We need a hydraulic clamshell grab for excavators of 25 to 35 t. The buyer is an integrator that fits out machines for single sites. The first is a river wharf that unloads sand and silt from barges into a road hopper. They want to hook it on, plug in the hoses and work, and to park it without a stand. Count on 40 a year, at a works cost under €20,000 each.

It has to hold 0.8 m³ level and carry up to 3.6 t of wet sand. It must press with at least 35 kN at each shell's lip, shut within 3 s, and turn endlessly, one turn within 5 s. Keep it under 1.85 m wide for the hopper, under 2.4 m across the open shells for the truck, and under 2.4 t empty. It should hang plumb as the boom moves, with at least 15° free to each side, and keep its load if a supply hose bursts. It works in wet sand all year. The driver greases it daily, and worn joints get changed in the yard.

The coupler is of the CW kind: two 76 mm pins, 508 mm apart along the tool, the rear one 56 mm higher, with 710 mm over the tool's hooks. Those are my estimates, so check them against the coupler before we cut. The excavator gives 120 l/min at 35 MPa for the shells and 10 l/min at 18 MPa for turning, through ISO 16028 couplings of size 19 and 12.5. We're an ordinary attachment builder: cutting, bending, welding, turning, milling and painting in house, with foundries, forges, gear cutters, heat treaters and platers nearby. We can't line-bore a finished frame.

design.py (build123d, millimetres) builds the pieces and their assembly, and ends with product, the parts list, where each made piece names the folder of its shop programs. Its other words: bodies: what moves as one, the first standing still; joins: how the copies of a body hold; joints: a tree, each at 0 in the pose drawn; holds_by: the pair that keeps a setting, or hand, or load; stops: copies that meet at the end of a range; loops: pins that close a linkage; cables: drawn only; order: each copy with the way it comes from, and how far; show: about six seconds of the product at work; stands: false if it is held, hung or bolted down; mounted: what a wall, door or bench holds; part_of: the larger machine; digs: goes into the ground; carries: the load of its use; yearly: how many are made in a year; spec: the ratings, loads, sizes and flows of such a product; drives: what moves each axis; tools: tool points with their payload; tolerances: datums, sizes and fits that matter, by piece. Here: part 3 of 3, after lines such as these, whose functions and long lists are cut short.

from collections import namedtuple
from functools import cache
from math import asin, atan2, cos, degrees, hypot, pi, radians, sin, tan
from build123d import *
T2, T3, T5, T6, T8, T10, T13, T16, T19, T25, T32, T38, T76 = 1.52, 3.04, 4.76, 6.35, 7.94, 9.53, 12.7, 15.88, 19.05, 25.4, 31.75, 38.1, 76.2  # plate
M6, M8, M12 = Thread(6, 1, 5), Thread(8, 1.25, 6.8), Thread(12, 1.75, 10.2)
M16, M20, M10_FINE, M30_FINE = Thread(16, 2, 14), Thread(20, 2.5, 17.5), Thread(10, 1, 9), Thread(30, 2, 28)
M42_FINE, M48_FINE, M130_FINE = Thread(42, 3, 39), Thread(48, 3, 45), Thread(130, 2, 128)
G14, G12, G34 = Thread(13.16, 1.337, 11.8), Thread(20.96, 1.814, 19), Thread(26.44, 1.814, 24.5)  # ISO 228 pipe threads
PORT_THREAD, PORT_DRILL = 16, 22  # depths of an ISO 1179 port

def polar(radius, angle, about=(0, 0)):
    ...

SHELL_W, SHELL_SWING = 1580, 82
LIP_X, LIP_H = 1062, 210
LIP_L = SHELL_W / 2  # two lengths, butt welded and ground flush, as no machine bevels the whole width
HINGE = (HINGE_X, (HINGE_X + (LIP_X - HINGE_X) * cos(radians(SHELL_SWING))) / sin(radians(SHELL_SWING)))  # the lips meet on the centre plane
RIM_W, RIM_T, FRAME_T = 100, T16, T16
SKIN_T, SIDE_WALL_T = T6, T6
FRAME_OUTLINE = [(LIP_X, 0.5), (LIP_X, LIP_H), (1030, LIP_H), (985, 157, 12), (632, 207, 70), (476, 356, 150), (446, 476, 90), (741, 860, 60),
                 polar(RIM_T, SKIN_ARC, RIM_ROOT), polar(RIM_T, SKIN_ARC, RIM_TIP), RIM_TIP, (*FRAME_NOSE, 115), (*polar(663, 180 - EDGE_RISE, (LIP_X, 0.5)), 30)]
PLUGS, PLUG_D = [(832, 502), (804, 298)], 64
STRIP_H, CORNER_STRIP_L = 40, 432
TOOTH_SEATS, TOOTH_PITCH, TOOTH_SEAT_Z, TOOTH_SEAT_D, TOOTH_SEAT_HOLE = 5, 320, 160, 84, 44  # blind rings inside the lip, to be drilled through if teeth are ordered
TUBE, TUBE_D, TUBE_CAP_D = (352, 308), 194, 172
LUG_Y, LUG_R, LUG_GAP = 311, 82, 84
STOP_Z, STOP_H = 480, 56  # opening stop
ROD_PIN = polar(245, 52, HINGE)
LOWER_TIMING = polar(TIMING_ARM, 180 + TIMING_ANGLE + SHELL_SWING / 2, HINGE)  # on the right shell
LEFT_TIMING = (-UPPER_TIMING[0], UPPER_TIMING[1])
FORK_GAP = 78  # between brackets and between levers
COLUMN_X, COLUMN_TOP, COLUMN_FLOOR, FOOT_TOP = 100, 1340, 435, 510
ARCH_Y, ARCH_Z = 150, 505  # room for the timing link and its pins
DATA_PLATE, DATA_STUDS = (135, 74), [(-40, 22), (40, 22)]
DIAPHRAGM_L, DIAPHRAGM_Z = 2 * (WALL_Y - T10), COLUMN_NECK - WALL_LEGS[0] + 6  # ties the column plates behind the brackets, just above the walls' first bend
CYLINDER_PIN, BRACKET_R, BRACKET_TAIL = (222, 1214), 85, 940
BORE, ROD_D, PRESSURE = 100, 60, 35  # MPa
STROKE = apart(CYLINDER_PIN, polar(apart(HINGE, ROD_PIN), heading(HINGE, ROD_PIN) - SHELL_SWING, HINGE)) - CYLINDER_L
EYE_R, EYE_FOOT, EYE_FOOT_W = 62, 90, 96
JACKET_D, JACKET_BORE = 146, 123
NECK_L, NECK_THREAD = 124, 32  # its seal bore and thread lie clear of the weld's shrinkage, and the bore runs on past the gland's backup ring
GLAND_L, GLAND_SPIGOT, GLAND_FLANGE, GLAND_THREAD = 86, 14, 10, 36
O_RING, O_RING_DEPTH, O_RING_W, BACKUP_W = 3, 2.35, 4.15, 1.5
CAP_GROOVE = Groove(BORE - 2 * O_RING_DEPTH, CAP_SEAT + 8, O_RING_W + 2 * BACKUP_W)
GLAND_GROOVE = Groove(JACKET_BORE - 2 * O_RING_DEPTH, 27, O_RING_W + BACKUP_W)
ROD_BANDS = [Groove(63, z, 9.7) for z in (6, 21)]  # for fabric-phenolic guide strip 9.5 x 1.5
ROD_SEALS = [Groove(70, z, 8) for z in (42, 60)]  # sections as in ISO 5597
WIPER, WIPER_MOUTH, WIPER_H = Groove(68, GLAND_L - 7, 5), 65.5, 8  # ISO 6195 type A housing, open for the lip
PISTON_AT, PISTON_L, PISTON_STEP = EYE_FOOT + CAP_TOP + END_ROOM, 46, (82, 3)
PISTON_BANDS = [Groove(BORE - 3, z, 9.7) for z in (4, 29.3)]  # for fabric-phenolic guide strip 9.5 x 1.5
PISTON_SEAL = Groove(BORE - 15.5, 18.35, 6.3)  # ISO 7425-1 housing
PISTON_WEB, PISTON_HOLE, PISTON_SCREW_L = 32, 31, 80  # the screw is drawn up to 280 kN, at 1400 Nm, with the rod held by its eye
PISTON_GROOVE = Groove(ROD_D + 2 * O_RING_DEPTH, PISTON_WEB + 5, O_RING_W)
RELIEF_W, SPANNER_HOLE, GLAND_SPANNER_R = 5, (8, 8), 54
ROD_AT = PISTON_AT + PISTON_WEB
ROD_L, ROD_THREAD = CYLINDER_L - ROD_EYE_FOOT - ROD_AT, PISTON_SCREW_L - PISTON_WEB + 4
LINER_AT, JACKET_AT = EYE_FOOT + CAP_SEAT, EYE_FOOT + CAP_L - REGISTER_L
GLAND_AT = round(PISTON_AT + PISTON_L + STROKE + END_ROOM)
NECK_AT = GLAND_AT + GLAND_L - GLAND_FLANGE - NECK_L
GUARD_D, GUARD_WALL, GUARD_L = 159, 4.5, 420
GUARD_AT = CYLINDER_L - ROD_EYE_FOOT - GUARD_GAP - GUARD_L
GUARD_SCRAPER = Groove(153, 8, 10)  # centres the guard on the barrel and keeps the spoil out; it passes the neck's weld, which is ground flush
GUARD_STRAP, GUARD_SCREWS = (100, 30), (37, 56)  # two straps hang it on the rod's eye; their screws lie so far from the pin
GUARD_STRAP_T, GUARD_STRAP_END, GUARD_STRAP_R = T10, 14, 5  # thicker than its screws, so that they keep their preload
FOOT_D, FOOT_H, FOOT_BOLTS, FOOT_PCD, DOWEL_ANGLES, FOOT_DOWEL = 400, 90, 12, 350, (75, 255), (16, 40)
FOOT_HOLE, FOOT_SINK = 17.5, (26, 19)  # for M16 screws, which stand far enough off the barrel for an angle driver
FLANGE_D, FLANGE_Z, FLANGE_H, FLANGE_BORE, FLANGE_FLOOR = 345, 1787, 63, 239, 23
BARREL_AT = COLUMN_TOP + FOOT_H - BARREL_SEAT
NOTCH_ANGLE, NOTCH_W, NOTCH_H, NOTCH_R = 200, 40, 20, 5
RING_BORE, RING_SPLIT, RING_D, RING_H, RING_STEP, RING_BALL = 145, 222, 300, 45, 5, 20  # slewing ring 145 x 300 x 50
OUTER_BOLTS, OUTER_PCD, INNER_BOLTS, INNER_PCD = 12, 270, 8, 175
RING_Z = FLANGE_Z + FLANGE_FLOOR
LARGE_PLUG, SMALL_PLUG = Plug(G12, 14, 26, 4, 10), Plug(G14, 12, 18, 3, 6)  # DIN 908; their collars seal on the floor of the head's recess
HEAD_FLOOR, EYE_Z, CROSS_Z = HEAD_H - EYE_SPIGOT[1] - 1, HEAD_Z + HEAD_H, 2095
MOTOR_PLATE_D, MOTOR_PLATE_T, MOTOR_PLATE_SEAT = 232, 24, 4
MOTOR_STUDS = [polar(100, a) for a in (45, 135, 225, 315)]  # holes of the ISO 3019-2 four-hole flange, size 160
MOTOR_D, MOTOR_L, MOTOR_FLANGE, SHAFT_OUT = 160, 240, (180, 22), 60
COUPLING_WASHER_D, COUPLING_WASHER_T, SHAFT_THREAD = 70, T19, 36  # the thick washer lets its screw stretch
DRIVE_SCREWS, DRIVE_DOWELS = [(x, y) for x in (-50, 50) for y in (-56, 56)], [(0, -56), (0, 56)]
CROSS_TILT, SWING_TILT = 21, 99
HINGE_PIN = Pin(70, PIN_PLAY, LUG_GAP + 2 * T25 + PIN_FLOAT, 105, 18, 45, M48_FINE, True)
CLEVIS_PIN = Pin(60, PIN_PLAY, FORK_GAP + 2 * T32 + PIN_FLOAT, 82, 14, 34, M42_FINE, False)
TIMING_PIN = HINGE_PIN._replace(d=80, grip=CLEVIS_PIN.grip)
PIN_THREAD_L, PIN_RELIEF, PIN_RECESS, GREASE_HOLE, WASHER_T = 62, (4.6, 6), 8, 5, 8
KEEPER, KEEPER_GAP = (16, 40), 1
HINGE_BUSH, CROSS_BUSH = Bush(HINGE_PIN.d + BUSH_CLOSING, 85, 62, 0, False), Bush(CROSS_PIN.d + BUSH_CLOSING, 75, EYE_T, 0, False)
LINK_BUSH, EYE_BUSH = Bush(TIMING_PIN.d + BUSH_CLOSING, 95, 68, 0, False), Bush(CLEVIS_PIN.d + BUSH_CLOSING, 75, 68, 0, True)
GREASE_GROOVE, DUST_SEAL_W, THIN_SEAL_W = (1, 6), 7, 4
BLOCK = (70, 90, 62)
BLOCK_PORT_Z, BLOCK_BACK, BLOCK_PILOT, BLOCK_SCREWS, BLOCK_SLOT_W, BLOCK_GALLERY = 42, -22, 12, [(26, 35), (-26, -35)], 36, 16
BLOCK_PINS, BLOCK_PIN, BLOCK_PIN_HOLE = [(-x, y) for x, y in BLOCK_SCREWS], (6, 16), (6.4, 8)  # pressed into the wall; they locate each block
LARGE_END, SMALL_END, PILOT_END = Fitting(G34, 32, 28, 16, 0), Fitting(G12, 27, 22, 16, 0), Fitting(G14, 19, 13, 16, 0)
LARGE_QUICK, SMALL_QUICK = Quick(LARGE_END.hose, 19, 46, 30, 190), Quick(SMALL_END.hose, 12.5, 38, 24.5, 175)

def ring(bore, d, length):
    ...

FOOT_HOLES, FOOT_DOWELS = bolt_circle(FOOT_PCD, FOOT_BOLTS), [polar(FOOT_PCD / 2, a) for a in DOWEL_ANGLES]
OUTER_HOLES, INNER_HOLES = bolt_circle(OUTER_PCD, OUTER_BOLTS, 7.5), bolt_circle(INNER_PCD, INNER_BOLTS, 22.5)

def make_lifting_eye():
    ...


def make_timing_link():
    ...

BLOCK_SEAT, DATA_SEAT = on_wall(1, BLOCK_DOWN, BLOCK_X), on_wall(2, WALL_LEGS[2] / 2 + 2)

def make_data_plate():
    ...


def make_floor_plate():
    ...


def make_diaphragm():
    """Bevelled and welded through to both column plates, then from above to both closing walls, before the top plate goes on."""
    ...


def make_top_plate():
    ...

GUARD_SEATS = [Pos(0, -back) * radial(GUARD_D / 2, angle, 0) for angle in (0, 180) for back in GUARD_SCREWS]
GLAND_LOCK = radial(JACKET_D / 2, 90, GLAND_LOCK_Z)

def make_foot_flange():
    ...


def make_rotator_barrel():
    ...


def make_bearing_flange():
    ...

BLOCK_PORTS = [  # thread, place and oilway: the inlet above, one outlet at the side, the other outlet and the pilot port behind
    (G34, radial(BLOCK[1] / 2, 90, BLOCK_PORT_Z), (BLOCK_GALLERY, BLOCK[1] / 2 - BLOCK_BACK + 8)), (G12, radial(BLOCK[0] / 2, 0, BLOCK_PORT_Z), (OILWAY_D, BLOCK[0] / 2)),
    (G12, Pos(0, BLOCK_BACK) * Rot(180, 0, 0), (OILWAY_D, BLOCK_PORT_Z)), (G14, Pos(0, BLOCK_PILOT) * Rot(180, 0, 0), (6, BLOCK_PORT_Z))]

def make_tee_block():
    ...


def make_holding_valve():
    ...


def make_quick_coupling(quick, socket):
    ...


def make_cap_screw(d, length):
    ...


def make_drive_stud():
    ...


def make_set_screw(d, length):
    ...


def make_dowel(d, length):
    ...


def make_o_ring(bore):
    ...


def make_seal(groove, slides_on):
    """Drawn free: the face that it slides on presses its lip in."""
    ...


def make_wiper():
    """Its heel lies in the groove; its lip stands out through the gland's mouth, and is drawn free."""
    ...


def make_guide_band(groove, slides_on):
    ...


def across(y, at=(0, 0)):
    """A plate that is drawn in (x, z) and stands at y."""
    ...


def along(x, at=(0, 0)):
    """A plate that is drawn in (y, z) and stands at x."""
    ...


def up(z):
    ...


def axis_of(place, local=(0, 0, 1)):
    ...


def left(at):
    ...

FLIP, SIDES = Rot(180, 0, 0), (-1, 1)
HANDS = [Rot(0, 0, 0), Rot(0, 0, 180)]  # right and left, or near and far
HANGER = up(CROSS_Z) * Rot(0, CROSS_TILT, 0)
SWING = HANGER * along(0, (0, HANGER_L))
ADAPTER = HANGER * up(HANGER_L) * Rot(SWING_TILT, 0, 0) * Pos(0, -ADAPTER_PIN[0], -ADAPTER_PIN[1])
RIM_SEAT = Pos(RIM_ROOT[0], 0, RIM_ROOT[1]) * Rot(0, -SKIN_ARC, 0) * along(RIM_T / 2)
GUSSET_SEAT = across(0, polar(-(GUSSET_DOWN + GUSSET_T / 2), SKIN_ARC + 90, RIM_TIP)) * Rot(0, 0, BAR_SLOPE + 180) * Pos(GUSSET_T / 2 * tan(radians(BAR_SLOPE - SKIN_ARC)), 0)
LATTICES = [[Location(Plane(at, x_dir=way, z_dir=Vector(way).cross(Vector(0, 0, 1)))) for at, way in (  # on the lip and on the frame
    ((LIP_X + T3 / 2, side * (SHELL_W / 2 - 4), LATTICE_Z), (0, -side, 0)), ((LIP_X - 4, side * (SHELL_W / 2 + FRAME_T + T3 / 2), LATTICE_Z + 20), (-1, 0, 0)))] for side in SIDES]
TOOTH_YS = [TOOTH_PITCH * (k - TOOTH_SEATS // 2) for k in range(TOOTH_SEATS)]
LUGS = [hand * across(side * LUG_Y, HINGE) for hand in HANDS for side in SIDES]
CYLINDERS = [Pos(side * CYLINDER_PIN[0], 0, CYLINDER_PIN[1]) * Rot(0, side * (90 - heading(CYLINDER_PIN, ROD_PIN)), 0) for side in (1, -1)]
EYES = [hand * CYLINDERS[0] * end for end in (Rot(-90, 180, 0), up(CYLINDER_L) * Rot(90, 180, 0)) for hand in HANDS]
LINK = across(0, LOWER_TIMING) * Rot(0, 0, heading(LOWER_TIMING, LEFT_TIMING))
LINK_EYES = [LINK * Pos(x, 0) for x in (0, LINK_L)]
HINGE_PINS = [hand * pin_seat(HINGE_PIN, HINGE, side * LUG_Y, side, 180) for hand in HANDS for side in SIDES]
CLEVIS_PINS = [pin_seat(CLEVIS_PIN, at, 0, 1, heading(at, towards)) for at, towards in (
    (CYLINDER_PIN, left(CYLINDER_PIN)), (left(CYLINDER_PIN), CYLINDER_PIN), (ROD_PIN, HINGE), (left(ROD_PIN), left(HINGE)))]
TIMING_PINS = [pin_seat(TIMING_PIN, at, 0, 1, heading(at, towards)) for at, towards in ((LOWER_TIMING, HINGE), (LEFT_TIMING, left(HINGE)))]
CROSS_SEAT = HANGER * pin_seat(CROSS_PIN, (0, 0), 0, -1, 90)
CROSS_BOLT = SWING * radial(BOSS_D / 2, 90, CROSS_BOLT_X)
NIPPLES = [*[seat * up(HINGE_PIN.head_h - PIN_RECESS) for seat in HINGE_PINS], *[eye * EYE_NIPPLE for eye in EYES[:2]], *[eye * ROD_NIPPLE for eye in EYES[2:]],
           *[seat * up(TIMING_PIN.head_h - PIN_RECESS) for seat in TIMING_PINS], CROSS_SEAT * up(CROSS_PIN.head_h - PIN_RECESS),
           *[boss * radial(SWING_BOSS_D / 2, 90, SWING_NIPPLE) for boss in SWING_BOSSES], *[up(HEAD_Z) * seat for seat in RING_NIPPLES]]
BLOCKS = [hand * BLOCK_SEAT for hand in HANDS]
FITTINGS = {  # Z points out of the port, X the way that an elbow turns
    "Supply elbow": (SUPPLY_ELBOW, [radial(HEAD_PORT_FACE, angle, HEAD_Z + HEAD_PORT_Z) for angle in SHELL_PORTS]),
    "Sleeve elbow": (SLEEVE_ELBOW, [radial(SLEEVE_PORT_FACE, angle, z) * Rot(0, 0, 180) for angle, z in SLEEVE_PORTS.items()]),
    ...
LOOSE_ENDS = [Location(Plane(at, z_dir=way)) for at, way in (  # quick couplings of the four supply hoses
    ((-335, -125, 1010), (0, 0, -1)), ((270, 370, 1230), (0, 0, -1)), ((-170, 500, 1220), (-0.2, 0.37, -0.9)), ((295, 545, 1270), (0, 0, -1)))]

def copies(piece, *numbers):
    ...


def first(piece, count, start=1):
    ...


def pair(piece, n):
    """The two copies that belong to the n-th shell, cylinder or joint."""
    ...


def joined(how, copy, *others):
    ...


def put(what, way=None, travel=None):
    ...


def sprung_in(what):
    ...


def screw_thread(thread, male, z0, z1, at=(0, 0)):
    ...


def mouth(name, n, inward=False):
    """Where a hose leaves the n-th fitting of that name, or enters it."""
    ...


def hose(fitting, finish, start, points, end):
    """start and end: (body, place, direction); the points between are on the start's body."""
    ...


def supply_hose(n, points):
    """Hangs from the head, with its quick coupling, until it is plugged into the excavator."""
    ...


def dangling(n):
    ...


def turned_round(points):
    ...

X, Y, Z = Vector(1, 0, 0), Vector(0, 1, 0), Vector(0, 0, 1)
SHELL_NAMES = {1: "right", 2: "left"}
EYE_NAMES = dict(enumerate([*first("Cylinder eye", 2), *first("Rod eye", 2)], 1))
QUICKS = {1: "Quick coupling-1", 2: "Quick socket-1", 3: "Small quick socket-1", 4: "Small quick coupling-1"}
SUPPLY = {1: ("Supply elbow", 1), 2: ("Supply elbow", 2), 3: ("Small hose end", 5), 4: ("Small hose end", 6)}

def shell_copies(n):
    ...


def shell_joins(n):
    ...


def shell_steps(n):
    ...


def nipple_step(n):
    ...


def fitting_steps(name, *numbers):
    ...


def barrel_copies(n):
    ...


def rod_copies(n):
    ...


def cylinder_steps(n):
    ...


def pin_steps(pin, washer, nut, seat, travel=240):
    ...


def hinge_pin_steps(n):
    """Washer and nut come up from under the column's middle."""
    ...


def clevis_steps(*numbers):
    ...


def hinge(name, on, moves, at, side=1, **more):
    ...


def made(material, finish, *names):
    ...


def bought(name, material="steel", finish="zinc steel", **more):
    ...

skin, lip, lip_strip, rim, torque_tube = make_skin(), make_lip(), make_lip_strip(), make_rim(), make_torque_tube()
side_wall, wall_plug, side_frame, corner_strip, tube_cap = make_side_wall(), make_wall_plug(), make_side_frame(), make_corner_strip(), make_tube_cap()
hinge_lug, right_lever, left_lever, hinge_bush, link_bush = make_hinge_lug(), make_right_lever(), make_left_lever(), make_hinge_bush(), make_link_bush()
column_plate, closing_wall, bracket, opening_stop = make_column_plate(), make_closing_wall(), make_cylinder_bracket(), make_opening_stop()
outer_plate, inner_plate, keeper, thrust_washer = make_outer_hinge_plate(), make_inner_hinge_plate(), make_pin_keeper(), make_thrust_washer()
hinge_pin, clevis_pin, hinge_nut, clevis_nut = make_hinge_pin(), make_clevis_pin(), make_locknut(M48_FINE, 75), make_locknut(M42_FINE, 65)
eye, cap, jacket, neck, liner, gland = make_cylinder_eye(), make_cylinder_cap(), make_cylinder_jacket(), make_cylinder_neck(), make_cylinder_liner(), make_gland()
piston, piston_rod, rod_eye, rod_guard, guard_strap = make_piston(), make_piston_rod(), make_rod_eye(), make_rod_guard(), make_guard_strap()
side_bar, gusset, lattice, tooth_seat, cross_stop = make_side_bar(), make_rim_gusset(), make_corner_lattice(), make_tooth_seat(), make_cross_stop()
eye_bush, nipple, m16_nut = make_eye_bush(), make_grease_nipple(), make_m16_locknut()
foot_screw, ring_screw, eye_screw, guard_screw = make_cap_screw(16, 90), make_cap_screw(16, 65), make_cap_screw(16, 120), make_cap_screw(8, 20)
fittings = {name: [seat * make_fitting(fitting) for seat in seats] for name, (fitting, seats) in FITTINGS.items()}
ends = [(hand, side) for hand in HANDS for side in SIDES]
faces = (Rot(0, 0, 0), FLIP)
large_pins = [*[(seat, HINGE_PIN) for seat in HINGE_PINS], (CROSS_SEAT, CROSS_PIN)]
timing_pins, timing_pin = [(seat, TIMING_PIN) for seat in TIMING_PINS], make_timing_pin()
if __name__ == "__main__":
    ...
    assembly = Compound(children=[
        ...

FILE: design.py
        *[Pos(*at, COLUMN_TOP + T25) * make_cap_screw(16, 50) for at in DRIVE_SCREWS],  # Drive screw
        up(FLANGE_Z) * make_bearing_flange(),  # Bearing flange-1
        up(BARREL_AT) * make_rotator_barrel(),  # Rotator barrel-1
        up(COLUMN_TOP) * make_foot_flange(),  # Foot flange-1
        *[Pos(*at, COLUMN_TOP + FOOT_H - FOOT_SINK[1]) * foot_screw for at in FOOT_HOLES],  # Foot screw
        *[Pos(*at, COLUMN_TOP - FOOT_DOWEL[1] / 2) * make_dowel(*FOOT_DOWEL) for at in FOOT_DOWELS + DRIVE_DOWELS],  # Foot dowel

        *[hand * along(COLUMN_X - T19 / 2) * column_plate for hand in HANDS],  # Column plate
        *[hand * closing_wall for hand in HANDS],  # Closing wall
        up(ARCH_Z) * make_floor_plate(),  # Floor plate-1

        up(DIAPHRAGM_Z) * make_diaphragm(),  # Diaphragm-1
        up(COLUMN_TOP) * make_top_plate(),  # Top plate-1
        *[across(side * (LUG_Y + (LUG_GAP + T25) / 2)) * outer_plate for side in SIDES],  # Outer hinge plate
        *[across(side * (LUG_Y - (LUG_GAP + T25) / 2)) * inner_plate for side in SIDES],  # Inner hinge plate
        *[hand * across(side * (FORK_GAP + T32) / 2) * bracket for hand, side in ends],  # Cylinder bracket
        *[hand * along(COLUMN_X + T38 / 2, (side * LUG_Y, STOP_Z)) * opening_stop for hand, side in ends],  # Opening stop
        DATA_SEAT * make_data_plate(),  # Data plate-1
        *[DATA_SEAT * Pos(*at, T2) * make_drive_stud() for at in DATA_STUDS],  # Drive stud

        *[hand * across(0) * skin for hand in HANDS],  # Skin
        *[hand * along(LIP_X, (side * LIP_L / 2, 0)) * Rot(0, 180, 0) * lip for hand, side in ends],  # Lip
        *[hand * along(LIP_X + T13 / 2, (0, STRIP_H / 2)) * lip_strip for hand in HANDS],  # Lip strip
        *[hand * RIM_SEAT * Pos(0, RIM_W / 2) * rim for hand in HANDS],  # Rim
        HANDS[1] * RIM_SEAT * Pos(0, RIM_W) * make_lifting_eye(),  # Lifting eye-1
        *[hand * across(side * (SHELL_W - SIDE_WALL_T) / 2) * side_wall for hand, side in ends],  # Side wall
        *[hand * across(side * (SHELL_W / 2 - SIDE_WALL_T + T5 / 2), at) * wall_plug for hand, side in ends for at in PLUGS],  # Wall plug
        *[hand * across(side * (SHELL_W + FRAME_T) / 2) * side_frame for hand, side in ends],  # Side frame
        *[hand * across(side * (SHELL_W + FRAME_T) / 2) * side_bar for hand, side in ends],  # Side bar
        *[hand * Pos(0, side * SHELL_W / 2) * GUSSET_SEAT * Rot(side * 90, 0, 0) * gusset for hand, side in ends],  # Rim gusset
        *[hand * seat * lattice for hand in HANDS for corner in LATTICES for seat in corner],  # Corner lattice
        *[hand * along(LIP_X - T25 - T3 / 2, (y, TOOTH_SEAT_Z)) * tooth_seat for hand in HANDS for y in TOOTH_YS],  # Tooth seat
        *[hand * across(side * (SHELL_W / 2 + FRAME_T + T13 / 2), FRAME_OUTLINE[0]) * corner_strip for hand, side in ends],  # Corner strip
        *[hand * across(SHELL_W / 2, TUBE) * torque_tube for hand in HANDS],  # Torque tube
        *[hand * across(side * (SHELL_W / 2 + FRAME_T - T8 / 2), TUBE) * tube_cap for hand, side in ends],  # Tube cap
        *[hand * across(side * LUG_Y) * hinge_lug for hand, side in ends],  # Hinge lug
        *[across(side * (FORK_GAP + T32) / 2) * right_lever for side in SIDES],  # Right lever
        *[HANDS[1] * across(-side * (FORK_GAP + T32) / 2) * left_lever for side in SIDES],  # Left lever
        *[lug * hinge_bush for lug in LUGS],  # Hinge bush
        *[lug * face * up(HINGE_BUSH.length / 2) * ring(HINGE_PIN.d - 2, HINGE_BUSH.seat, DUST_SEAL_W) for lug in LUGS for face in faces],  # Dust seal
        *[lug * up(side * (LUG_GAP - T3) / 2) * thrust_washer for lug in LUGS for side in SIDES],  # Thrust washer
        LINK * make_timing_link(),  # Timing link-1
        *[seat * link_bush for seat in LINK_EYES],  # Link bush
        *[seat * face * up(LINK_BUSH.length / 2) * ring(TIMING_PIN.d - 1.5, LINK_BUSH.seat, THIN_SEAL_W) for seat in LINK_EYES for face in faces],  # Link seal

        *[seat * clevis_pin for seat in CLEVIS_PINS],  # Clevis pin
        *[seat * FLIP * up(CLEVIS_PIN.grip) * ring(43, 78, WASHER_T) for seat in CLEVIS_PINS],  # Clevis washer
        *[seat * FLIP * up(CLEVIS_PIN.grip + WASHER_T) * clevis_nut for seat in CLEVIS_PINS],  # Clevis nut
        *[seat * hinge_pin for seat in HINGE_PINS],  # Hinge pin
        *[seat * timing_pin for seat in TIMING_PINS],  # Timing pin
        *[seat * FLIP * up(pin.grip) * ring(49, 92, WASHER_T) for seat, pin in large_pins + timing_pins],  # Hinge washer
        *[seat * FLIP * up(pin.grip + WASHER_T) * hinge_nut for seat, pin in large_pins + timing_pins],  # Hinge nut
        *[seat * Pos(pin.flat + KEEPER_GAP + KEEPER[0] / 2, 0, T13 / 2) * keeper for seat, pin in [(seat, CLEVIS_PIN) for seat in CLEVIS_PINS] + timing_pins + large_pins],  # Pin keeper
        *[seat * nipple for seat in NIPPLES],  # Grease nipple

        *[seat * eye for seat in EYES[:2]],  # Cylinder eye
        *[seat * rod_eye for seat in EYES[2:]],  # Rod eye
        *[seat * eye_bush for seat in EYES],  # Eye bush
        *[seat * face * up(EYE_BUSH.length / 2) * ring(CLEVIS_PIN.d - 1.5, EYE_BUSH.seat, THIN_SEAL_W) for seat in EYES for face in faces],  # Eye seal
        *[seat * up(EYE_FOOT) * cap for seat in CYLINDERS],  # Cylinder cap
        *[seat * up(EYE_FOOT + CAP_GROOVE.z + CAP_GROOVE.w / 2) * make_o_ring(95) for seat in CYLINDERS],  # Cap O-ring
        *[seat * up(EYE_FOOT + CAP_GROOVE.z + z) * ring(CAP_GROOVE.d, BORE, BACKUP_W) for seat in CYLINDERS for z in (0, CAP_GROOVE.w - BACKUP_W)],  # Cap backup ring
        *[seat * up(JACKET_AT) * jacket for seat in CYLINDERS],  # Cylinder jacket
        *[seat * up(LINER_AT) * liner for seat in CYLINDERS],  # Cylinder liner
        *[seat * up(NECK_AT) * neck for seat in CYLINDERS],  # Cylinder neck
        *[seat * up(GLAND_AT) * gland for seat in CYLINDERS],  # Gland
        *[seat * up(NECK_AT) * GLAND_LOCK * make_set_screw(M6.d, 8) for seat in CYLINDERS],  # Gland screw
        *[seat * up(GLAND_AT + GLAND_GROOVE.z + O_RING_W / 2) * make_o_ring(118) for seat in CYLINDERS],  # Gland O-ring
        *[seat * up(GLAND_AT + GLAND_GROOVE.z + O_RING_W) * ring(GLAND_GROOVE.d, JACKET_BORE, BACKUP_W) for seat in CYLINDERS],  # Backup ring
        *[seat * up(GLAND_AT + groove.z) * make_guide_band(groove, ROD_D) for seat in CYLINDERS for groove in ROD_BANDS],  # Rod guide band
        *[seat * up(GLAND_AT + groove.z) * make_seal(groove, ROD_D) for seat in CYLINDERS for groove in ROD_SEALS],  # Rod seal
        *[seat * up(GLAND_AT + WIPER.z) * make_wiper() for seat in CYLINDERS],  # Wiper
        *[seat * up(PISTON_AT) * piston for seat in CYLINDERS],  # Piston
        *[seat * up(PISTON_AT + PISTON_SEAL.z) * make_seal(PISTON_SEAL, BORE) for seat in CYLINDERS],  # Piston seal
        *[seat * up(PISTON_AT + groove.z) * make_guide_band(groove, BORE) for seat in CYLINDERS for groove in PISTON_BANDS],  # Piston guide band
        *[seat * up(PISTON_AT + PISTON_GROOVE.z + O_RING_W / 2) * make_o_ring(59) for seat in CYLINDERS],  # Piston O-ring
        *[seat * up(PISTON_AT) * FLIP * make_cap_screw(M30_FINE.d, PISTON_SCREW_L) for seat in CYLINDERS],  # Piston screw
        *[seat * up(ROD_AT) * piston_rod for seat in CYLINDERS],  # Piston rod
        *[seat * up(GUARD_AT) * rod_guard for seat in CYLINDERS],  # Rod guard
        *[seat * up(GUARD_AT + GUARD_SCRAPER.z) * make_seal(GUARD_SCRAPER, JACKET_D) for seat in CYLINDERS],  # Guard scraper
        *[seat * Pos(side * GUARD_D / 2, -GUARD_SCREWS[0]) * Rot(0, side * 90, 0) * guard_strap for seat in EYES[2:] for side in (1, -1)],  # Guard strap
        *[seat * at * up(GUARD_STRAP_T) * guard_screw for seat in EYES[2:] for at in GUARD_SEATS],  # Guard screw

        BLOCKS[0] * make_holding_valve(),  # Holding valve-1
        BLOCKS[1] * make_tee_block(),  # Tee block-1
        *[block * Pos(*at, BLOCK[2]) * make_cap_screw(8, 70) for block in BLOCKS for at in BLOCK_SCREWS],  # Block screw
        *[block * Pos(*at, -T10) * make_dowel(*BLOCK_PIN) for block in BLOCKS for at in BLOCK_PINS],  # Block pin
        *fittings["Supply elbow"],  # Supply elbow
        *fittings["Sleeve elbow"],  # Sleeve elbow
        *fittings["Cylinder elbow"],  # Cylinder elbow
        *fittings["Cylinder bend"],  # Cylinder bend
        *fittings["Large hose end"],  # Large hose end
        *fittings["Small hose end"],  # Small hose end
        *fittings["Pilot hose end"],  # Pilot hose end
        LOOSE_ENDS[0] * make_quick_coupling(LARGE_QUICK, socket=False),  # Quick coupling-1
        LOOSE_ENDS[1] * make_quick_coupling(LARGE_QUICK, socket=True),  # Quick socket-1
        LOOSE_ENDS[2] * make_quick_coupling(SMALL_QUICK, socket=True),  # Small quick socket-1
        LOOSE_ENDS[3] * make_quick_coupling(SMALL_QUICK, socket=False),  # Small quick coupling-1
    ])

# ================================================================ product
S355, WEAR, ALLOY, CASE, SHAFT = "structural steel S355", "wear steel 450 HB", "alloy steel 42CrMo4", "case-hardening steel 16MnCr5", "hardened shaft steel"
SHELL_PAINT, COLUMN_PAINT, ROTATOR_PAINT, ADAPTER_PAINT = "#96552f paint", "#5f8790 paint", "#85503f paint", "#2f3134 paint"
MOTOR = "hydraulic orbital motor 630 cm3, 18 MPa, 1660 Nm, splined shaft, rear manifold ports with crossover relief valves"
SLEWING_RING = "four-point ball slewing bearing 145x300x50, sealed, greased through its inner ring"
THREADS = {
    "Motor plate": [screw_thread(M16, False, 0, MOTOR_PLATE_T, at) for at in MOTOR_STUDS],
    "Cylinder neck": [screw_thread(M130_FINE, False, NECK_L, NECK_L - NECK_THREAD)],
    "Gland": [screw_thread(M130_FINE, True, GLAND_L - GLAND_FLANGE - GLAND_THREAD, GLAND_L - GLAND_FLANGE - RELIEF_W)],
    "Piston rod": [screw_thread(M30_FINE, False, 0, ROD_THREAD)],
}
PUSH = round(PRESSURE * pi * BORE ** 2 / 4, -3)  # newtons from each cylinder
RAM_SPEED = round(120e6 / 60 / 2 / (pi * BORE ** 2 / 4))  # 120 l/min into both
FEED_WAY = [(0, -305, 1500), (0, -272, 1325), (12, -200, 1140)]
INNER_WAY = [(20, -170, 735), (-15, -120, 670), (-90, -90, 625), (-190, -85, 640), (-265, -105, 750)]
ADAPTER_UP, HANGER_UP, SWING_AXIS = axis_of(ADAPTER), axis_of(HANGER), axis_of(SWING)

product = {
    "name": "Hydraulic clamshell grab with rotator",
    "yearly": 40,
    "pieces": {
        **made(WEAR, SHELL_PAINT, "Skin", "Lip", "Lip strip", "Side wall", "Corner strip", "Corner lattice"),
        **made(S355, SHELL_PAINT, "Rim", "Lifting eye", "Wall plug", "Side frame", "Side bar", "Rim gusset", "Tooth seat", "Torque tube", "Tube cap", "Right lever", "Left lever"),
        **made(S355, COLUMN_PAINT, "Column plate", "Closing wall", "Floor plate", "Top plate", "Outer hinge plate", "Inner hinge plate", "Hinge lug",
               "Cylinder bracket", "Opening stop", "Pin keeper", "Timing link", "Cylinder eye", "Rod eye", "Cylinder cap", "Cylinder jacket", "Cylinder neck"),
        **made(S355, "#a9c0d2 paint", "Rod guard", "Guard strap"),
        **made(S355, ROTATOR_PAINT, "Foot flange", "Rotator barrel", "Bearing flange", "Hanger base", "Hanger lug", "Cross stop", "Hanger strap", "Strap boss", "Pin collar"),
        **made(ALLOY, ROTATOR_PAINT, "Rotator head", "Rotator eye"),
        **made(S355, ADAPTER_PAINT, "Adapter base", "Adapter cheek", "Lock bridge", "Adapter rib", "Adapter eye", "Adapter lug", "Adapter web", "Swing boss"),
        **made(ALLOY, "blackened steel", "Hinge pin", "Timing pin", "Clevis pin", "Cross pin", "Drive coupling"),
        **made(CASE, "blackened steel", "Hinge bush", "Cross bush", "Link bush", "Eye bush", "Swing bush"),
        **made(S355, "blackened steel", "Motor plate", "Drive plate", "Coupling washer", "Sleeve key", "Swivel sleeve"),
        **made(SHAFT, ADAPTER_PAINT, "Swing pin"),  # its journals are masked, and run in grease
        **made(S355, "chrome", "Piston rod"),
        **made(S355, "steel", "Cylinder liner"),
        **made(ALLOY, "steel", "Piston"),
        **made("ductile iron", "blackened steel", "Gland"),
        **made(S355, "zinc steel", "Tee block"),
        **made("phosphor bronze", "bronze", "Thrust washer"),
        **made("stainless steel 304", "stainless steel", "Data plate"),
        **made(S355, COLUMN_PAINT, "Diaphragm"),
        "Motor case": bought(MOTOR, "cast iron", "black paint", grams=32500),
        "Motor shaft": bought(MOTOR, finish="steel", grams=3100, threads=[screw_thread(M16, False, -MOTOR_L - SHAFT_OUT, SHAFT_THREAD - MOTOR_L - SHAFT_OUT)]),
        "Slewing inner ring": bought(SLEWING_RING, finish="steel", grams=7800, threads=[screw_thread(M16, False, RING_H, 0, at) for at in INNER_HOLES]),
        "Slewing outer ring": bought(SLEWING_RING, finish=ROTATOR_PAINT, grams=9300),
        "Holding valve": bought("hydraulic load-holding valve block G3/4, vented counterbalance cartridge, pilot ratio 3:1, 35 MPa, 240 l/min", grams=2700, threads=[
            {**screw_thread(thread, False, 0, 0), "from": list(seat.position), "to": list((seat * up(-PORT_THREAD)).position)} for thread, seat, oilway in BLOCK_PORTS]),
        **{name: bought(f"hydraulic hose fitting {size}, crimped", threads=[screw_thread(FITTINGS[name][0].thread, True, 0, -12)]) for name, size in (
            ("Supply elbow", "G3/4 DN19 30 deg"), ("Sleeve elbow", "G3/4 DN19 55 deg long"), ("Cylinder elbow", "G1/2 DN12 90 deg"), ("Cylinder bend", "G1/2 DN12 45 deg"),
            ("Large hose end", "G3/4 DN19"), ("Small hose end", "G1/2 DN12"), ("Pilot hose end", "G1/4 DN6"))},
        **{name: bought(f"hydraulic quick coupling {kind} ISO 16028 size {quick.bore}, 35 MPa, with ferrule") for name, kind, quick in (
            ("Quick coupling", "plug", LARGE_QUICK), ("Quick socket", "socket", LARGE_QUICK), ("Small quick coupling", "plug", SMALL_QUICK), ("Small quick socket", "socket", SMALL_QUICK))},
        "Piston screw": bought("ISO 12474 socket head cap screw M30x2x80, class 10.9", finish="blackened steel", threads=[screw_thread(M30_FINE, True, 0, -PISTON_SCREW_L)]),
        "Large oilway plug": bought("DIN 908 collar screw plug G1/2 with captive seal, 40 MPa", threads=[screw_thread(G12, True, 0, -LARGE_PLUG.length)]),
        "Small oilway plug": bought("DIN 908 collar screw plug G1/4 with captive seal, 40 MPa", threads=[screw_thread(G14, True, 0, -SMALL_PLUG.length)]),
        "Grease nipple": bought("DIN 71412 grease nipple M10x1", threads=[screw_thread(M10_FINE, True, 0, -5.5)]),
        "Clevis nut": bought("DIN 985 locknut M42x3", threads=[screw_thread(M42_FINE, False, 0, M42_FINE.d)]),
        "Hinge nut": bought("DIN 985 locknut M48x3", threads=[screw_thread(M48_FINE, False, 0, M48_FINE.d)]),
        "Drive stud": bought("ISO 8746 grooved pin with round head 5x10", "stainless steel 304", "stainless steel"),
        "Clevis washer": bought("plain washer 43x78x8"),
        "Hinge washer": bought("plain washer 49x92x8"),
        **{name: bought(f"pin dust wiper {size}", "rubber NBR", "black rubber") for name, size in (
            ("Dust seal", "70x85x7"), ("Link seal", "80x95x4"), ("Eye seal", "60x75x4"))},
        "Rotary seal": bought("rotary seal 130x141, polyurethane, 40 MPa", "TPU", "black rubber"),
        **{name: bought(kind, "TPU", "black rubber") for name, kind in (
            ("Rod seal", "rod seal 60x70"), ("Wiper", "rod wiper 60x68"), ("Piston seal", "piston seal 100x84.5"),
            ("Sleeve wiper", "dirt seal 130x136"), ("Guard scraper", "scraper ring 146x153"))},
        **{name: bought(f"split guide band {size}, fabric-phenolic", "phenolic laminate", "brown plastic", flexible=True) for name, size in (
            ("Rod guide band", "60x63x9.5"), ("Piston guide band", "97x100x9.5"))},
        **{name: bought(kind, "PTFE", "brown plastic", flexible=True) for name, kind in (
            ("Sleeve guide band", "split guide band 130x133x6.1"), ("Backup ring", "split backup ring 118.3x123x1.5"),
            ("Cap backup ring", "split backup ring 95.3x100x1.5"))},
        **{name: {"bought": size} for name, size in (
            ("Foot screw", "ISO4762 M16x90"), ("Ring screw", "ISO4762 M16x65"), ("Eye screw", "ISO4762 M16x120"), ("Plate screw", "ISO4762 M12x30"),
            ("Block screw", "ISO4762 M8x70"), ("Key screw", "ISO4762 M6x50"), ("Guard screw", "ISO4762 M8x20"), ("Block pin", "ISO2338 6x16"),
            ("Cross bolt", "ISO4017 M16x150"), ("Locknut", "ISO7040 M16"), ("Motor stud", "ROD M16x290"), ("Drive screw", "ISO4762 M16x50"), ("Gland screw", "ISO4026 M6x8"),
            ("Coupling screw", "ISO4762 M16x50"), ("Foot dowel", "ISO2338 16x40"), ("Plate dowel", "ISO2338 12x50"),
            ("Cap O-ring", "ORING 95x3"), ("Gland O-ring", "ORING 118x3"), ("Piston O-ring", "ORING 59x3"), ("Port O-ring", "ORING 16x3"))},
    },
    "bodies": {
        "adapter": ["Adapter base-1"],
        "hanger": ["Hanger base-1", *first("Hanger lug", 2), *first("Cross stop", 2), *first("Hanger strap", 2), "Strap boss-1", "Pin collar-1", "Swing pin-1", "Cross bolt-1", "Locknut-1",
                   "Cross pin-1", "Hinge washer-5", "Hinge nut-5", "Pin keeper-11", "Grease nipple-11"],
        "head": ["Rotator eye-1", "Cross bush-1", "Rotator head-1", *first("Eye screw", INNER_BOLTS), *first("Large oilway plug", 2), *first("Small oilway plug", 2),
                 "Slewing inner ring-1", "Motor plate-1", *first("Plate screw", 4), *first("Plate dowel", 2), *first("Port O-ring", 4), "Motor case-1",
                 *first("Motor stud", 4), *first("Locknut", 4, 2), *first("Supply elbow", 2), *copies("Small hose end", 5, 6), *copies("Grease nipple", 14, 15)],
        **{f"hose {n}": [QUICKS[n]] for n in SUPPLY},
        "column": ["Slewing outer ring-1", *first("Ring screw", OUTER_BOLTS), "Swivel sleeve-1", *first("Rotary seal", 3), *first("Sleeve guide band", 2), "Sleeve key-1",
                   *first("Key screw", 2), *first("Sleeve wiper", 2), "Motor shaft-1", "Drive coupling-1", "Coupling washer-1", "Coupling screw-1", "Bearing flange-1", "Rotator barrel-1",
                   "Foot flange-1", *first("Foot screw", FOOT_BOLTS), "Floor plate-1", "Diaphragm-1", "Drive plate-1", "Top plate-1", "Data plate-1", "Holding valve-1", "Tee block-1",
                   *[copy for piece in ("Column plate", "Closing wall", "Outer hinge plate", "Inner hinge plate", "Drive stud", "Clevis pin", "Clevis washer",
                                        "Clevis nut", "Pin keeper", "Sleeve elbow", "Large hose end", "Pilot hose end") for copy in first(piece, 2)],
                   *[copy for piece in ("Foot dowel", "Drive screw", "Cylinder bracket", "Opening stop", "Hinge pin", "Hinge washer", "Hinge nut", "Grease nipple",
                                        "Block screw", "Block pin", "Small hose end") for copy in first(piece, 4)], *first("Pin keeper", 4, 7), *first("Thrust washer", 8)],
        **{f"{name} {part}": listed(n) for n, name in SHELL_NAMES.items() for part, listed in (("shell", shell_copies), ("barrel", barrel_copies), ("rod", rod_copies))},
        "timing link": ["Timing link-1", *first("Link bush", 2), *first("Link seal", 4)],
    },
    # Screws are of class 10.9. They and the motor studs are set with thread locker.
    "joins": [  # MAG fillet and butt welds; the beads, and the bevels that the welder grinds, are not drawn
        *shell_joins(1), *shell_joins(2), ["Lifting eye-1", "Rim-2", "weld"],
        *[join for n in (1, 2) for join in (
            *joined("weld", f"Column plate-{n}", "Floor plate-1", "Diaphragm-1", "Top plate-1", *first("Closing wall", 2), *first("Outer hinge plate", 2),
                    *first("Inner hinge plate", 2), *pair("Cylinder bracket", n), *pair("Opening stop", n)),
            *joined("weld", f"Cylinder cap-{n}", f"Cylinder eye-{n}", f"Cylinder jacket-{n}"),
            [f"Cylinder jacket-{n}", f"Cylinder neck-{n}", "weld"], [f"Piston rod-{n}", f"Rod eye-{n}", "weld"], *joined("weld", f"Rod guard-{n}", *pair("Guard strap", n)),
            *joined("weld", f"Cross stop-{n}", "Hanger base-1", *first("Hanger lug", 2)),
            *joined("weld", "Hanger base-1", f"Hanger lug-{n}", f"Hanger strap-{n}"),
            *joined("weld", "Adapter base-1", f"Adapter cheek-{n}", f"Adapter rib-{n}", f"Adapter lug-{n}"),
            *joined("weld", f"Adapter cheek-{n}", f"Lock bridge-{n}", *first("Adapter rib", 2)),
            *joined("weld", f"Adapter lug-{n}", f"Swing boss-{n}", "Adapter web-1"),
            [f"Swing bush-{n}", f"Swing boss-{n}", "press"], *joined("press", "Timing link-1", f"Link bush-{n}", *pair("Link seal", n)))],
        *joined("weld", "Top plate-1", *first("Closing wall", 2), *first("Cylinder bracket", 4)), *joined("weld", "Diaphragm-1", *first("Closing wall", 2)),
        *joined("weld", "Adapter base-1", "Adapter eye-1", "Adapter web-1"),
        ["Strap boss-1", "Hanger strap-1", "weld"], ["Pin collar-1", "Hanger strap-2", "weld"], ["Pin keeper-11", "Hanger lug-1", "weld"],
        ["Pin keeper-1", "Cylinder bracket-2", "weld"], ["Pin keeper-2", "Cylinder bracket-3", "weld"],
        *joined("weld", "Outer hinge plate-1", *copies("Pin keeper", 7, 10)), *joined("weld", "Outer hinge plate-2", *copies("Pin keeper", 8, 9)),
        *joined("weld", "Rotator barrel-1", "Foot flange-1", "Bearing flange-1"),
        *joined("press", "Top plate-1", *first("Foot dowel", 4)), *joined("press", "Rotator head-1", *first("Plate dowel", 2)),
        ["Cross bush-1", "Rotator eye-1", "press"], *joined("press", "Closing wall-1", *first("Drive stud", 2)),
        *[join for n in (1, 2) for join in joined("press", f"Closing wall-{n}", *pair("Block pin", n))],
        *[join for n, eye in EYE_NAMES.items() for join in joined("press", eye, f"Eye bush-{n}", *pair("Eye seal", n))],
    ],
    "joints": [
        # Both swings are free: the hanging load keeps them plumb. The far end of this one is set by the excavator's stick, not by a stop
        {"name": "swing", "type": "hinge", "on": "adapter", "moves": "hanger", "at": list(SWING.position), "axis": list(SWING_AXIS), "range": [0, 2 * SWING_TILT], "holds_by": "load"},
        hinge("cross swing", "hanger", "head", (0, CROSS_Z), range=[0, 2 * CROSS_TILT], holds_by="load"),
        {"name": "rotation", "type": "hinge", "on": "head", "moves": "column", "at": [0, 0, RING_Z + RING_H / 2], "axis": [0, 0, 1]},
        hinge("right shell", "column", "right shell", HINGE),
        hinge("left shell", "column", "left shell", left(HINGE), -1),
        hinge("timing link", "right shell", "timing link", LOWER_TIMING),
        hinge("right cylinder", "column", "right barrel", CYLINDER_PIN),
        hinge("left cylinder", "column", "left barrel", left(CYLINDER_PIN), -1),
        *[{"name": f"{name} ram", "type": "slide", "on": f"{name} barrel", "moves": f"{name} rod", "at": list((CYLINDERS[n - 1] * up(GLAND_AT)).position),
           "axis": list(axis_of(CYLINDERS[n - 1])), "range": [0, STROKE]} for n, name in SHELL_NAMES.items()],
        *[dangling(n) for n in SUPPLY],
    ],
    "loops": [{"between": between, "at": [at[0], 0, at[1]], "axis": [0, 1, 0]} for between, at in (
        (["right rod", "right shell"], ROD_PIN), (["left rod", "left shell"], left(ROD_PIN)), (["timing link", "left shell"], LEFT_TIMING))],
    "stops": [
        {"joint": "swing", "at": 0, "between": ["Hanger base-1", "Adapter lug-1"]},
        *[{"joint": "cross swing", "at": at, "between": ["Rotator eye-1", f"Cross stop-{n}"]} for n, at in ((2, 0), (1, 2 * CROSS_TILT))],
        *[{"joint": f"{name} ram", "at": 0, "between": [f"Hinge lug-{2 * n}", f"Opening stop-{2 * n}"]} for n, name in SHELL_NAMES.items()],
        *[{"joint": f"{name} ram", "at": STROKE, "between": copies("Lip", 1, 4)} for name in SHELL_NAMES.values()],
    ],
    "drives": [
        {"joint": "rotation", "by": ["Motor case-1", "Motor shaft-1"], "rated": 1660, "peak": 1940, "speed": 95, "brake": False},
        {"joint": "right ram", "by": ["Cylinder liner-1", "Piston-1"], "rated": PUSH, "peak": PUSH, "speed": RAM_SPEED, "brake": True},
    ],
    # The shut shells hold 0.9 m3 level with their rims and about 1.7 m3 heaped: up to 3.6 t of wet sand.
    "tools": [{"on": f"Lip-{2 * n}", "at": [side * (LIP_X - T25), 0, LIP_H], "payload_kg": 1800} for n, side in ((1, 1), (2, -1))],
    # The grab has no electrics; the excavator's spring-centred valves and its lockout lever stop all drives.
    # Shell circuit, 35 MPa, 120 l/min: two DN19 hoses > head > stem > sleeve. Closing: holding valve > both piston sides.
    #   Opening: tee block > both rod sides, and by the DN6 pilot hose to the holding valve, which meters out the 188 l/min that return.
    # Turning circuit, 18 MPa, 10 l/min: two DN12 hoses > head > stem > motor plate > motor.
    # The hoses are compact spiral hose to ISO 18752 for 35 MPa, whose least bend radius in work is 120 for DN19 and 90 for DN12.
    #   With their couplings the supply hoses are 2.0 to 3.1 m long; the coupler's seats lie 1.2 m above their ports.
    "cables": [
        supply_hose(1, [(-190, 205, 1935), (-220, 270, 1860), (-250, 240, 1720), (-315, 250, 1415), (-310, 160, 1295), (-295, 65, 1310),
                        (-285, -10, 1410), (-420, -285, 1405), (-440, -290, 1310)]),
        supply_hose(2, [(275, 305, 1900), (300, 385, 1710), (160, 380, 1535), (50, 335, 1545), (-50, 280, 1660), (-200, 290, 1710), (-290, 305, 1650), (-325, 295, 1530), (-305, 305, 1385),
                        (-145, 305, 1305), (10, 330, 1375), (150, 355, 1395)]),
        supply_hose(3, [(335, 55, 1810), (375, 80, 1670), (380, 150, 1455), (265, 305, 1235), (55, 390, 1170), (-145, 445, 1235), (-310, 490, 1275), (-435, 545, 1355), (-520, 585, 1510),
                        (-520, 545, 1660), (-410, 505, 1745), (-305, 385, 1725), (-215, 330, 1635), (-145, 370, 1495), (-140, 435, 1355)]),
        supply_hose(4, [(120, 355, 1880), (295, 420, 1705), (255, 415, 1445), (105, 435, 1300), (-100, 440, 1265), (-210, 400, 1385), (-225, 395, 1585), (-125, 415, 1705), (35, 435, 1675),
                        (180, 500, 1535)]),
        hose(LARGE_END, "#7fae9f paint", ("column", *mouth("Sleeve elbow", 1)), FEED_WAY, ("column", *mouth("Large hose end", 1, True))),
        hose(LARGE_END, "black rubber", ("column", *mouth("Sleeve elbow", 2)), turned_round(FEED_WAY), ("column", *mouth("Large hose end", 2, True))),
        hose(SMALL_END, "black rubber", ("column", *mouth("Small hose end", 1)), [(230, -325, 850), (335, -305, 795), (380, -220, 770), (350, -120, 815), (285, -105, 915)],
             ("right barrel", *mouth("Cylinder elbow", 1, True))),
        hose(SMALL_END, "black rubber", ("column", *mouth("Small hose end", 3)), INNER_WAY, ("left barrel", *mouth("Cylinder elbow", 2, True))),
        hose(SMALL_END, "black rubber", ("column", *mouth("Small hose end", 4)), turned_round(INNER_WAY), ("right barrel", *mouth("Cylinder elbow", 3, True))),
        hose(SMALL_END, "#6e3430 paint", ("column", *mouth("Small hose end", 2)), [(-210, 320, 910), (-245, 335, 980), (-200, 325, 1105), (-180, 240, 1160)],
             ("left barrel", *mouth("Cylinder bend", 1, True))),
        hose(PILOT_END, "black rubber", ("column", *mouth("Pilot hose end", 1)), [(0, 0, 760)], ("column", *mouth("Pilot hose end", 2, True))),
    ],

    "order": [
        shell_steps(1), put("@right shell"), shell_steps(2), put("@left shell", -X, 400),
        {"group": "link", "steps": [put("Timing link-1"), put(first("Link bush", 2), Y, 90), put(copies("Link seal", 1, 3), -Y, 30), put(copies("Link seal", 2, 4), Y, 30)]},
        put("@link", Z, 900),
        *[move for n, seat in enumerate(TIMING_PINS, 1) for move in (*pin_steps(f"Timing pin-{n}", f"Hinge washer-{n + 5}", f"Hinge nut-{n + 5}", seat, 220), nipple_step(n + 8))],
        {"group": "column", "steps": [
            put("Floor plate-1"), put("Column plate-1", X, 60), put("Column plate-2", -X, 60), put("Diaphragm-1", Z, 250),
            put(first("Inner hinge plate", 2), -Z, 120), put(pair("Opening stop", 1), X, 60), put(pair("Opening stop", 2), -X, 60),
            put("Outer hinge plate-1", -Y, 120), put("Outer hinge plate-2", Y, 120), put("Closing wall-1", -Y, 120), put("Closing wall-2", Y, 120), put("Top plate-1", Z, 60),
            *[put(f"Cylinder bracket-{n}", X if n < 3 else -X, 150) for n in (1, 2, 3, 4)],
            put(copies("Pin keeper", 1, 2, 8, 9), Y, 40), put(copies("Pin keeper", 7, 10), -Y, 40), put("Data plate-1", -Y, 40), put(first("Drive stud", 2), -Y, 40),
            *[put(pair("Block pin", n), axis_of(block), 20) for n, block in enumerate(BLOCKS, 1)]]},
        put("@column", Z, 900), put(first("Thrust washer", 8), -Z, 170),
        *[move for n in (1, 2, 3, 4) for move in hinge_pin_steps(n)],
        cylinder_steps(1), put("@right cylinder", (1, 0, 0.15), 180), *clevis_steps(1, 3),
        cylinder_steps(2), put("@left cylinder", (-1, 0, 0.15), 180), *clevis_steps(2, 4),

        put(first("Foot dowel", 4), Z, 40), put("Drive plate-1", Z, 40), put(first("Drive screw", 4), Z, 70),
        {"group": "housing", "steps": [put("Foot flange-1"), put("Rotator barrel-1", Z, 40), put("Bearing flange-1", Z, 40)]},
        put("@housing", Z, 60), *[{"put": [f"Foot screw-{n}"], "path": [[0, 0, 130], [*at, 0]]} for n, at in enumerate(FOOT_HOLES, 1)],
        {"group": "cartridge", "steps": [
            put("Rotator head-1"), put([*first("Large oilway plug", 2), *first("Small oilway plug", 2)], Z, 30), nipple_step(14), nipple_step(15),
            put(["Slewing inner ring-1", "Slewing outer ring-1"], -Z, 220),
            {"group": "eye", "steps": [put("Rotator eye-1"), put("Cross bush-1", Y, 130)]}, put("@eye", Z, 30), put(first("Eye screw", INNER_BOLTS), Z, 150),
            {"group": "sleeve", "steps": [put("Swivel sleeve-1"), sprung_in([*first("Rotary seal", 3), *first("Sleeve guide band", 2), *first("Sleeve wiper", 2)])]}, put("@sleeve", -Z, 150),
            put([*first("Plate dowel", 2), *first("Port O-ring", 2)], -Z, 40), put("Motor plate-1", -Z, 60), put(first("Plate screw", 4), -Z, 50),
            put(first("Motor stud", 4), -Z, 40), put(first("Port O-ring", 2, 3), -Z, 20), put(["Motor case-1", "Motor shaft-1"], -Z, 300), put(first("Locknut", 4, 2), -Z, 50),
            put("Drive coupling-1", -Z, 60), put("Coupling washer-1", -Z, 20), put("Coupling screw-1", -Z, 60)]},
        put("@cartridge", Z, 650), put(first("Ring screw", OUTER_BOLTS), Z, 90),
        put("Sleeve key-1", (*polar(1, NOTCH_ANGLE), 0), 90), put(first("Key screw", 2), (*polar(1, NOTCH_ANGLE), 0), 90),

        {"group": "valve", "steps": [put("Holding valve-1"), *fitting_steps("Small hose end", 1, 3), *fitting_steps("Pilot hose end", 1), *fitting_steps("Large hose end", 1)]},
        put("@valve", axis_of(BLOCKS[0]), 130), put(pair("Block screw", 1), axis_of(BLOCKS[0]), 90),
        {"group": "tee", "steps": [put("Tee block-1"), *fitting_steps("Small hose end", 2, 4), *fitting_steps("Pilot hose end", 2), *fitting_steps("Large hose end", 2)]},
        put("@tee", axis_of(BLOCKS[1]), 130), put(pair("Block screw", 2), axis_of(BLOCKS[1]), 90),
        *fitting_steps("Sleeve elbow", 1, 2), *fitting_steps("Cylinder elbow", 1, 2, 3), *fitting_steps("Cylinder bend", 1),
        *fitting_steps("Supply elbow", 1, 2), *fitting_steps("Small hose end", 5, 6),
        put(list(QUICKS.values()), -Z, 30),

        {"group": "hanger", "steps": [
            put("Hanger base-1"), put(first("Cross stop", 2), -HANGER_UP, 40), put(first("Hanger lug", 2), -HANGER_UP, 60), put(first("Hanger strap", 2), HANGER_UP, 40),
            put("Strap boss-1", -SWING_AXIS, 40), put("Pin collar-1", SWING_AXIS, 40), put("Pin keeper-11", -Y, 40)]},
        put("@hanger", Z, 250), *pin_steps("Cross pin-1", "Hinge washer-5", "Hinge nut-5", CROSS_SEAT), nipple_step(11),
        {"group": "adapter", "steps": [
            put("Adapter base-1"), put([*first("Adapter rib", 2), "Adapter eye-1"], ADAPTER_UP, 40), put(first("Adapter cheek", 2), ADAPTER_UP, 150),
            put("Lock bridge-1", -SWING_AXIS, 60), put("Lock bridge-2", SWING_AXIS, 60), put("Adapter web-1", -ADAPTER_UP, 40), put(first("Adapter lug", 2), -ADAPTER_UP, 260),
            put("Swing boss-1", -SWING_AXIS, 120), put("Swing boss-2", SWING_AXIS, 120), put("Swing bush-1", -SWING_AXIS, 120), put("Swing bush-2", SWING_AXIS, 120),
            nipple_step(12), nipple_step(13)]},
        put("@adapter", ADAPTER_UP, 400), put("Swing pin-1", -SWING_AXIS, 520), put("Cross bolt-1", axis_of(CROSS_BOLT), 180), put("Locknut-1", -axis_of(CROSS_BOLT), 50),
    ],
    "show": [
        {"move": {"right ram": STROKE, "hose 1": 14, "hose 2": 12, "hose 3": 12, "hose 4": 14, "swing": 1, "cross swing": 1}, "seconds": 2.6},
        {"move": {"rotation": 120, "swing": 12, "cross swing": 10}, "seconds": 1.5},
        {"move": {"rotation": 180, "swing": 1, "cross swing": 1}, "seconds": 1},
        {"move": {"right ram": 0}, "seconds": 2.6},
    ],
    "carries": [{"on": [*first("Lip", 4), *first("Skin", 2)], "newtons": 60000}],
    "stands": False,
    "mounted": first("Adapter cheek", 2),
    "part_of": "hydraulic excavator",
    "digs": [*shell_copies(1), *shell_copies(2)],
    "tolerances": {"together": [["Rotator head", "Motor plate"]]},  # the dowel holes are reamed with the plate screwed on the stem; the two stay a marked pair
    "spec": {
        "grams": 1800000,
        "size": [2150, 1640, None],
        "work": [{"drive": "right ram", "by": "fluid", "out": "right shell", "travel": SHELL_SWING, "newtons": 33e6, "rated": PUSH}],  # 35 kN at the lip
        "loads": [{"in": copy, "bar": 10 * PRESSURE} for copy in ("Cylinder liner-1", "Cylinder jacket-1", "Swivel sleeve-1")],
        "flows": [{"of": "oil", "bar": 10 * PRESSURE, "bore": 12, "in": list((supply * up(-PORT_THREAD)).position), "out": list((sleeve * up(-PORT_THREAD)).position)}
                  for supply, sleeve in zip(FITTINGS["Supply elbow"][1], FITTINGS["Sleeve elbow"][1])],
        "mates": [["Rotator head-1", "G3/4"], ["Rotator head-1", "G1/2"]],
    },
}
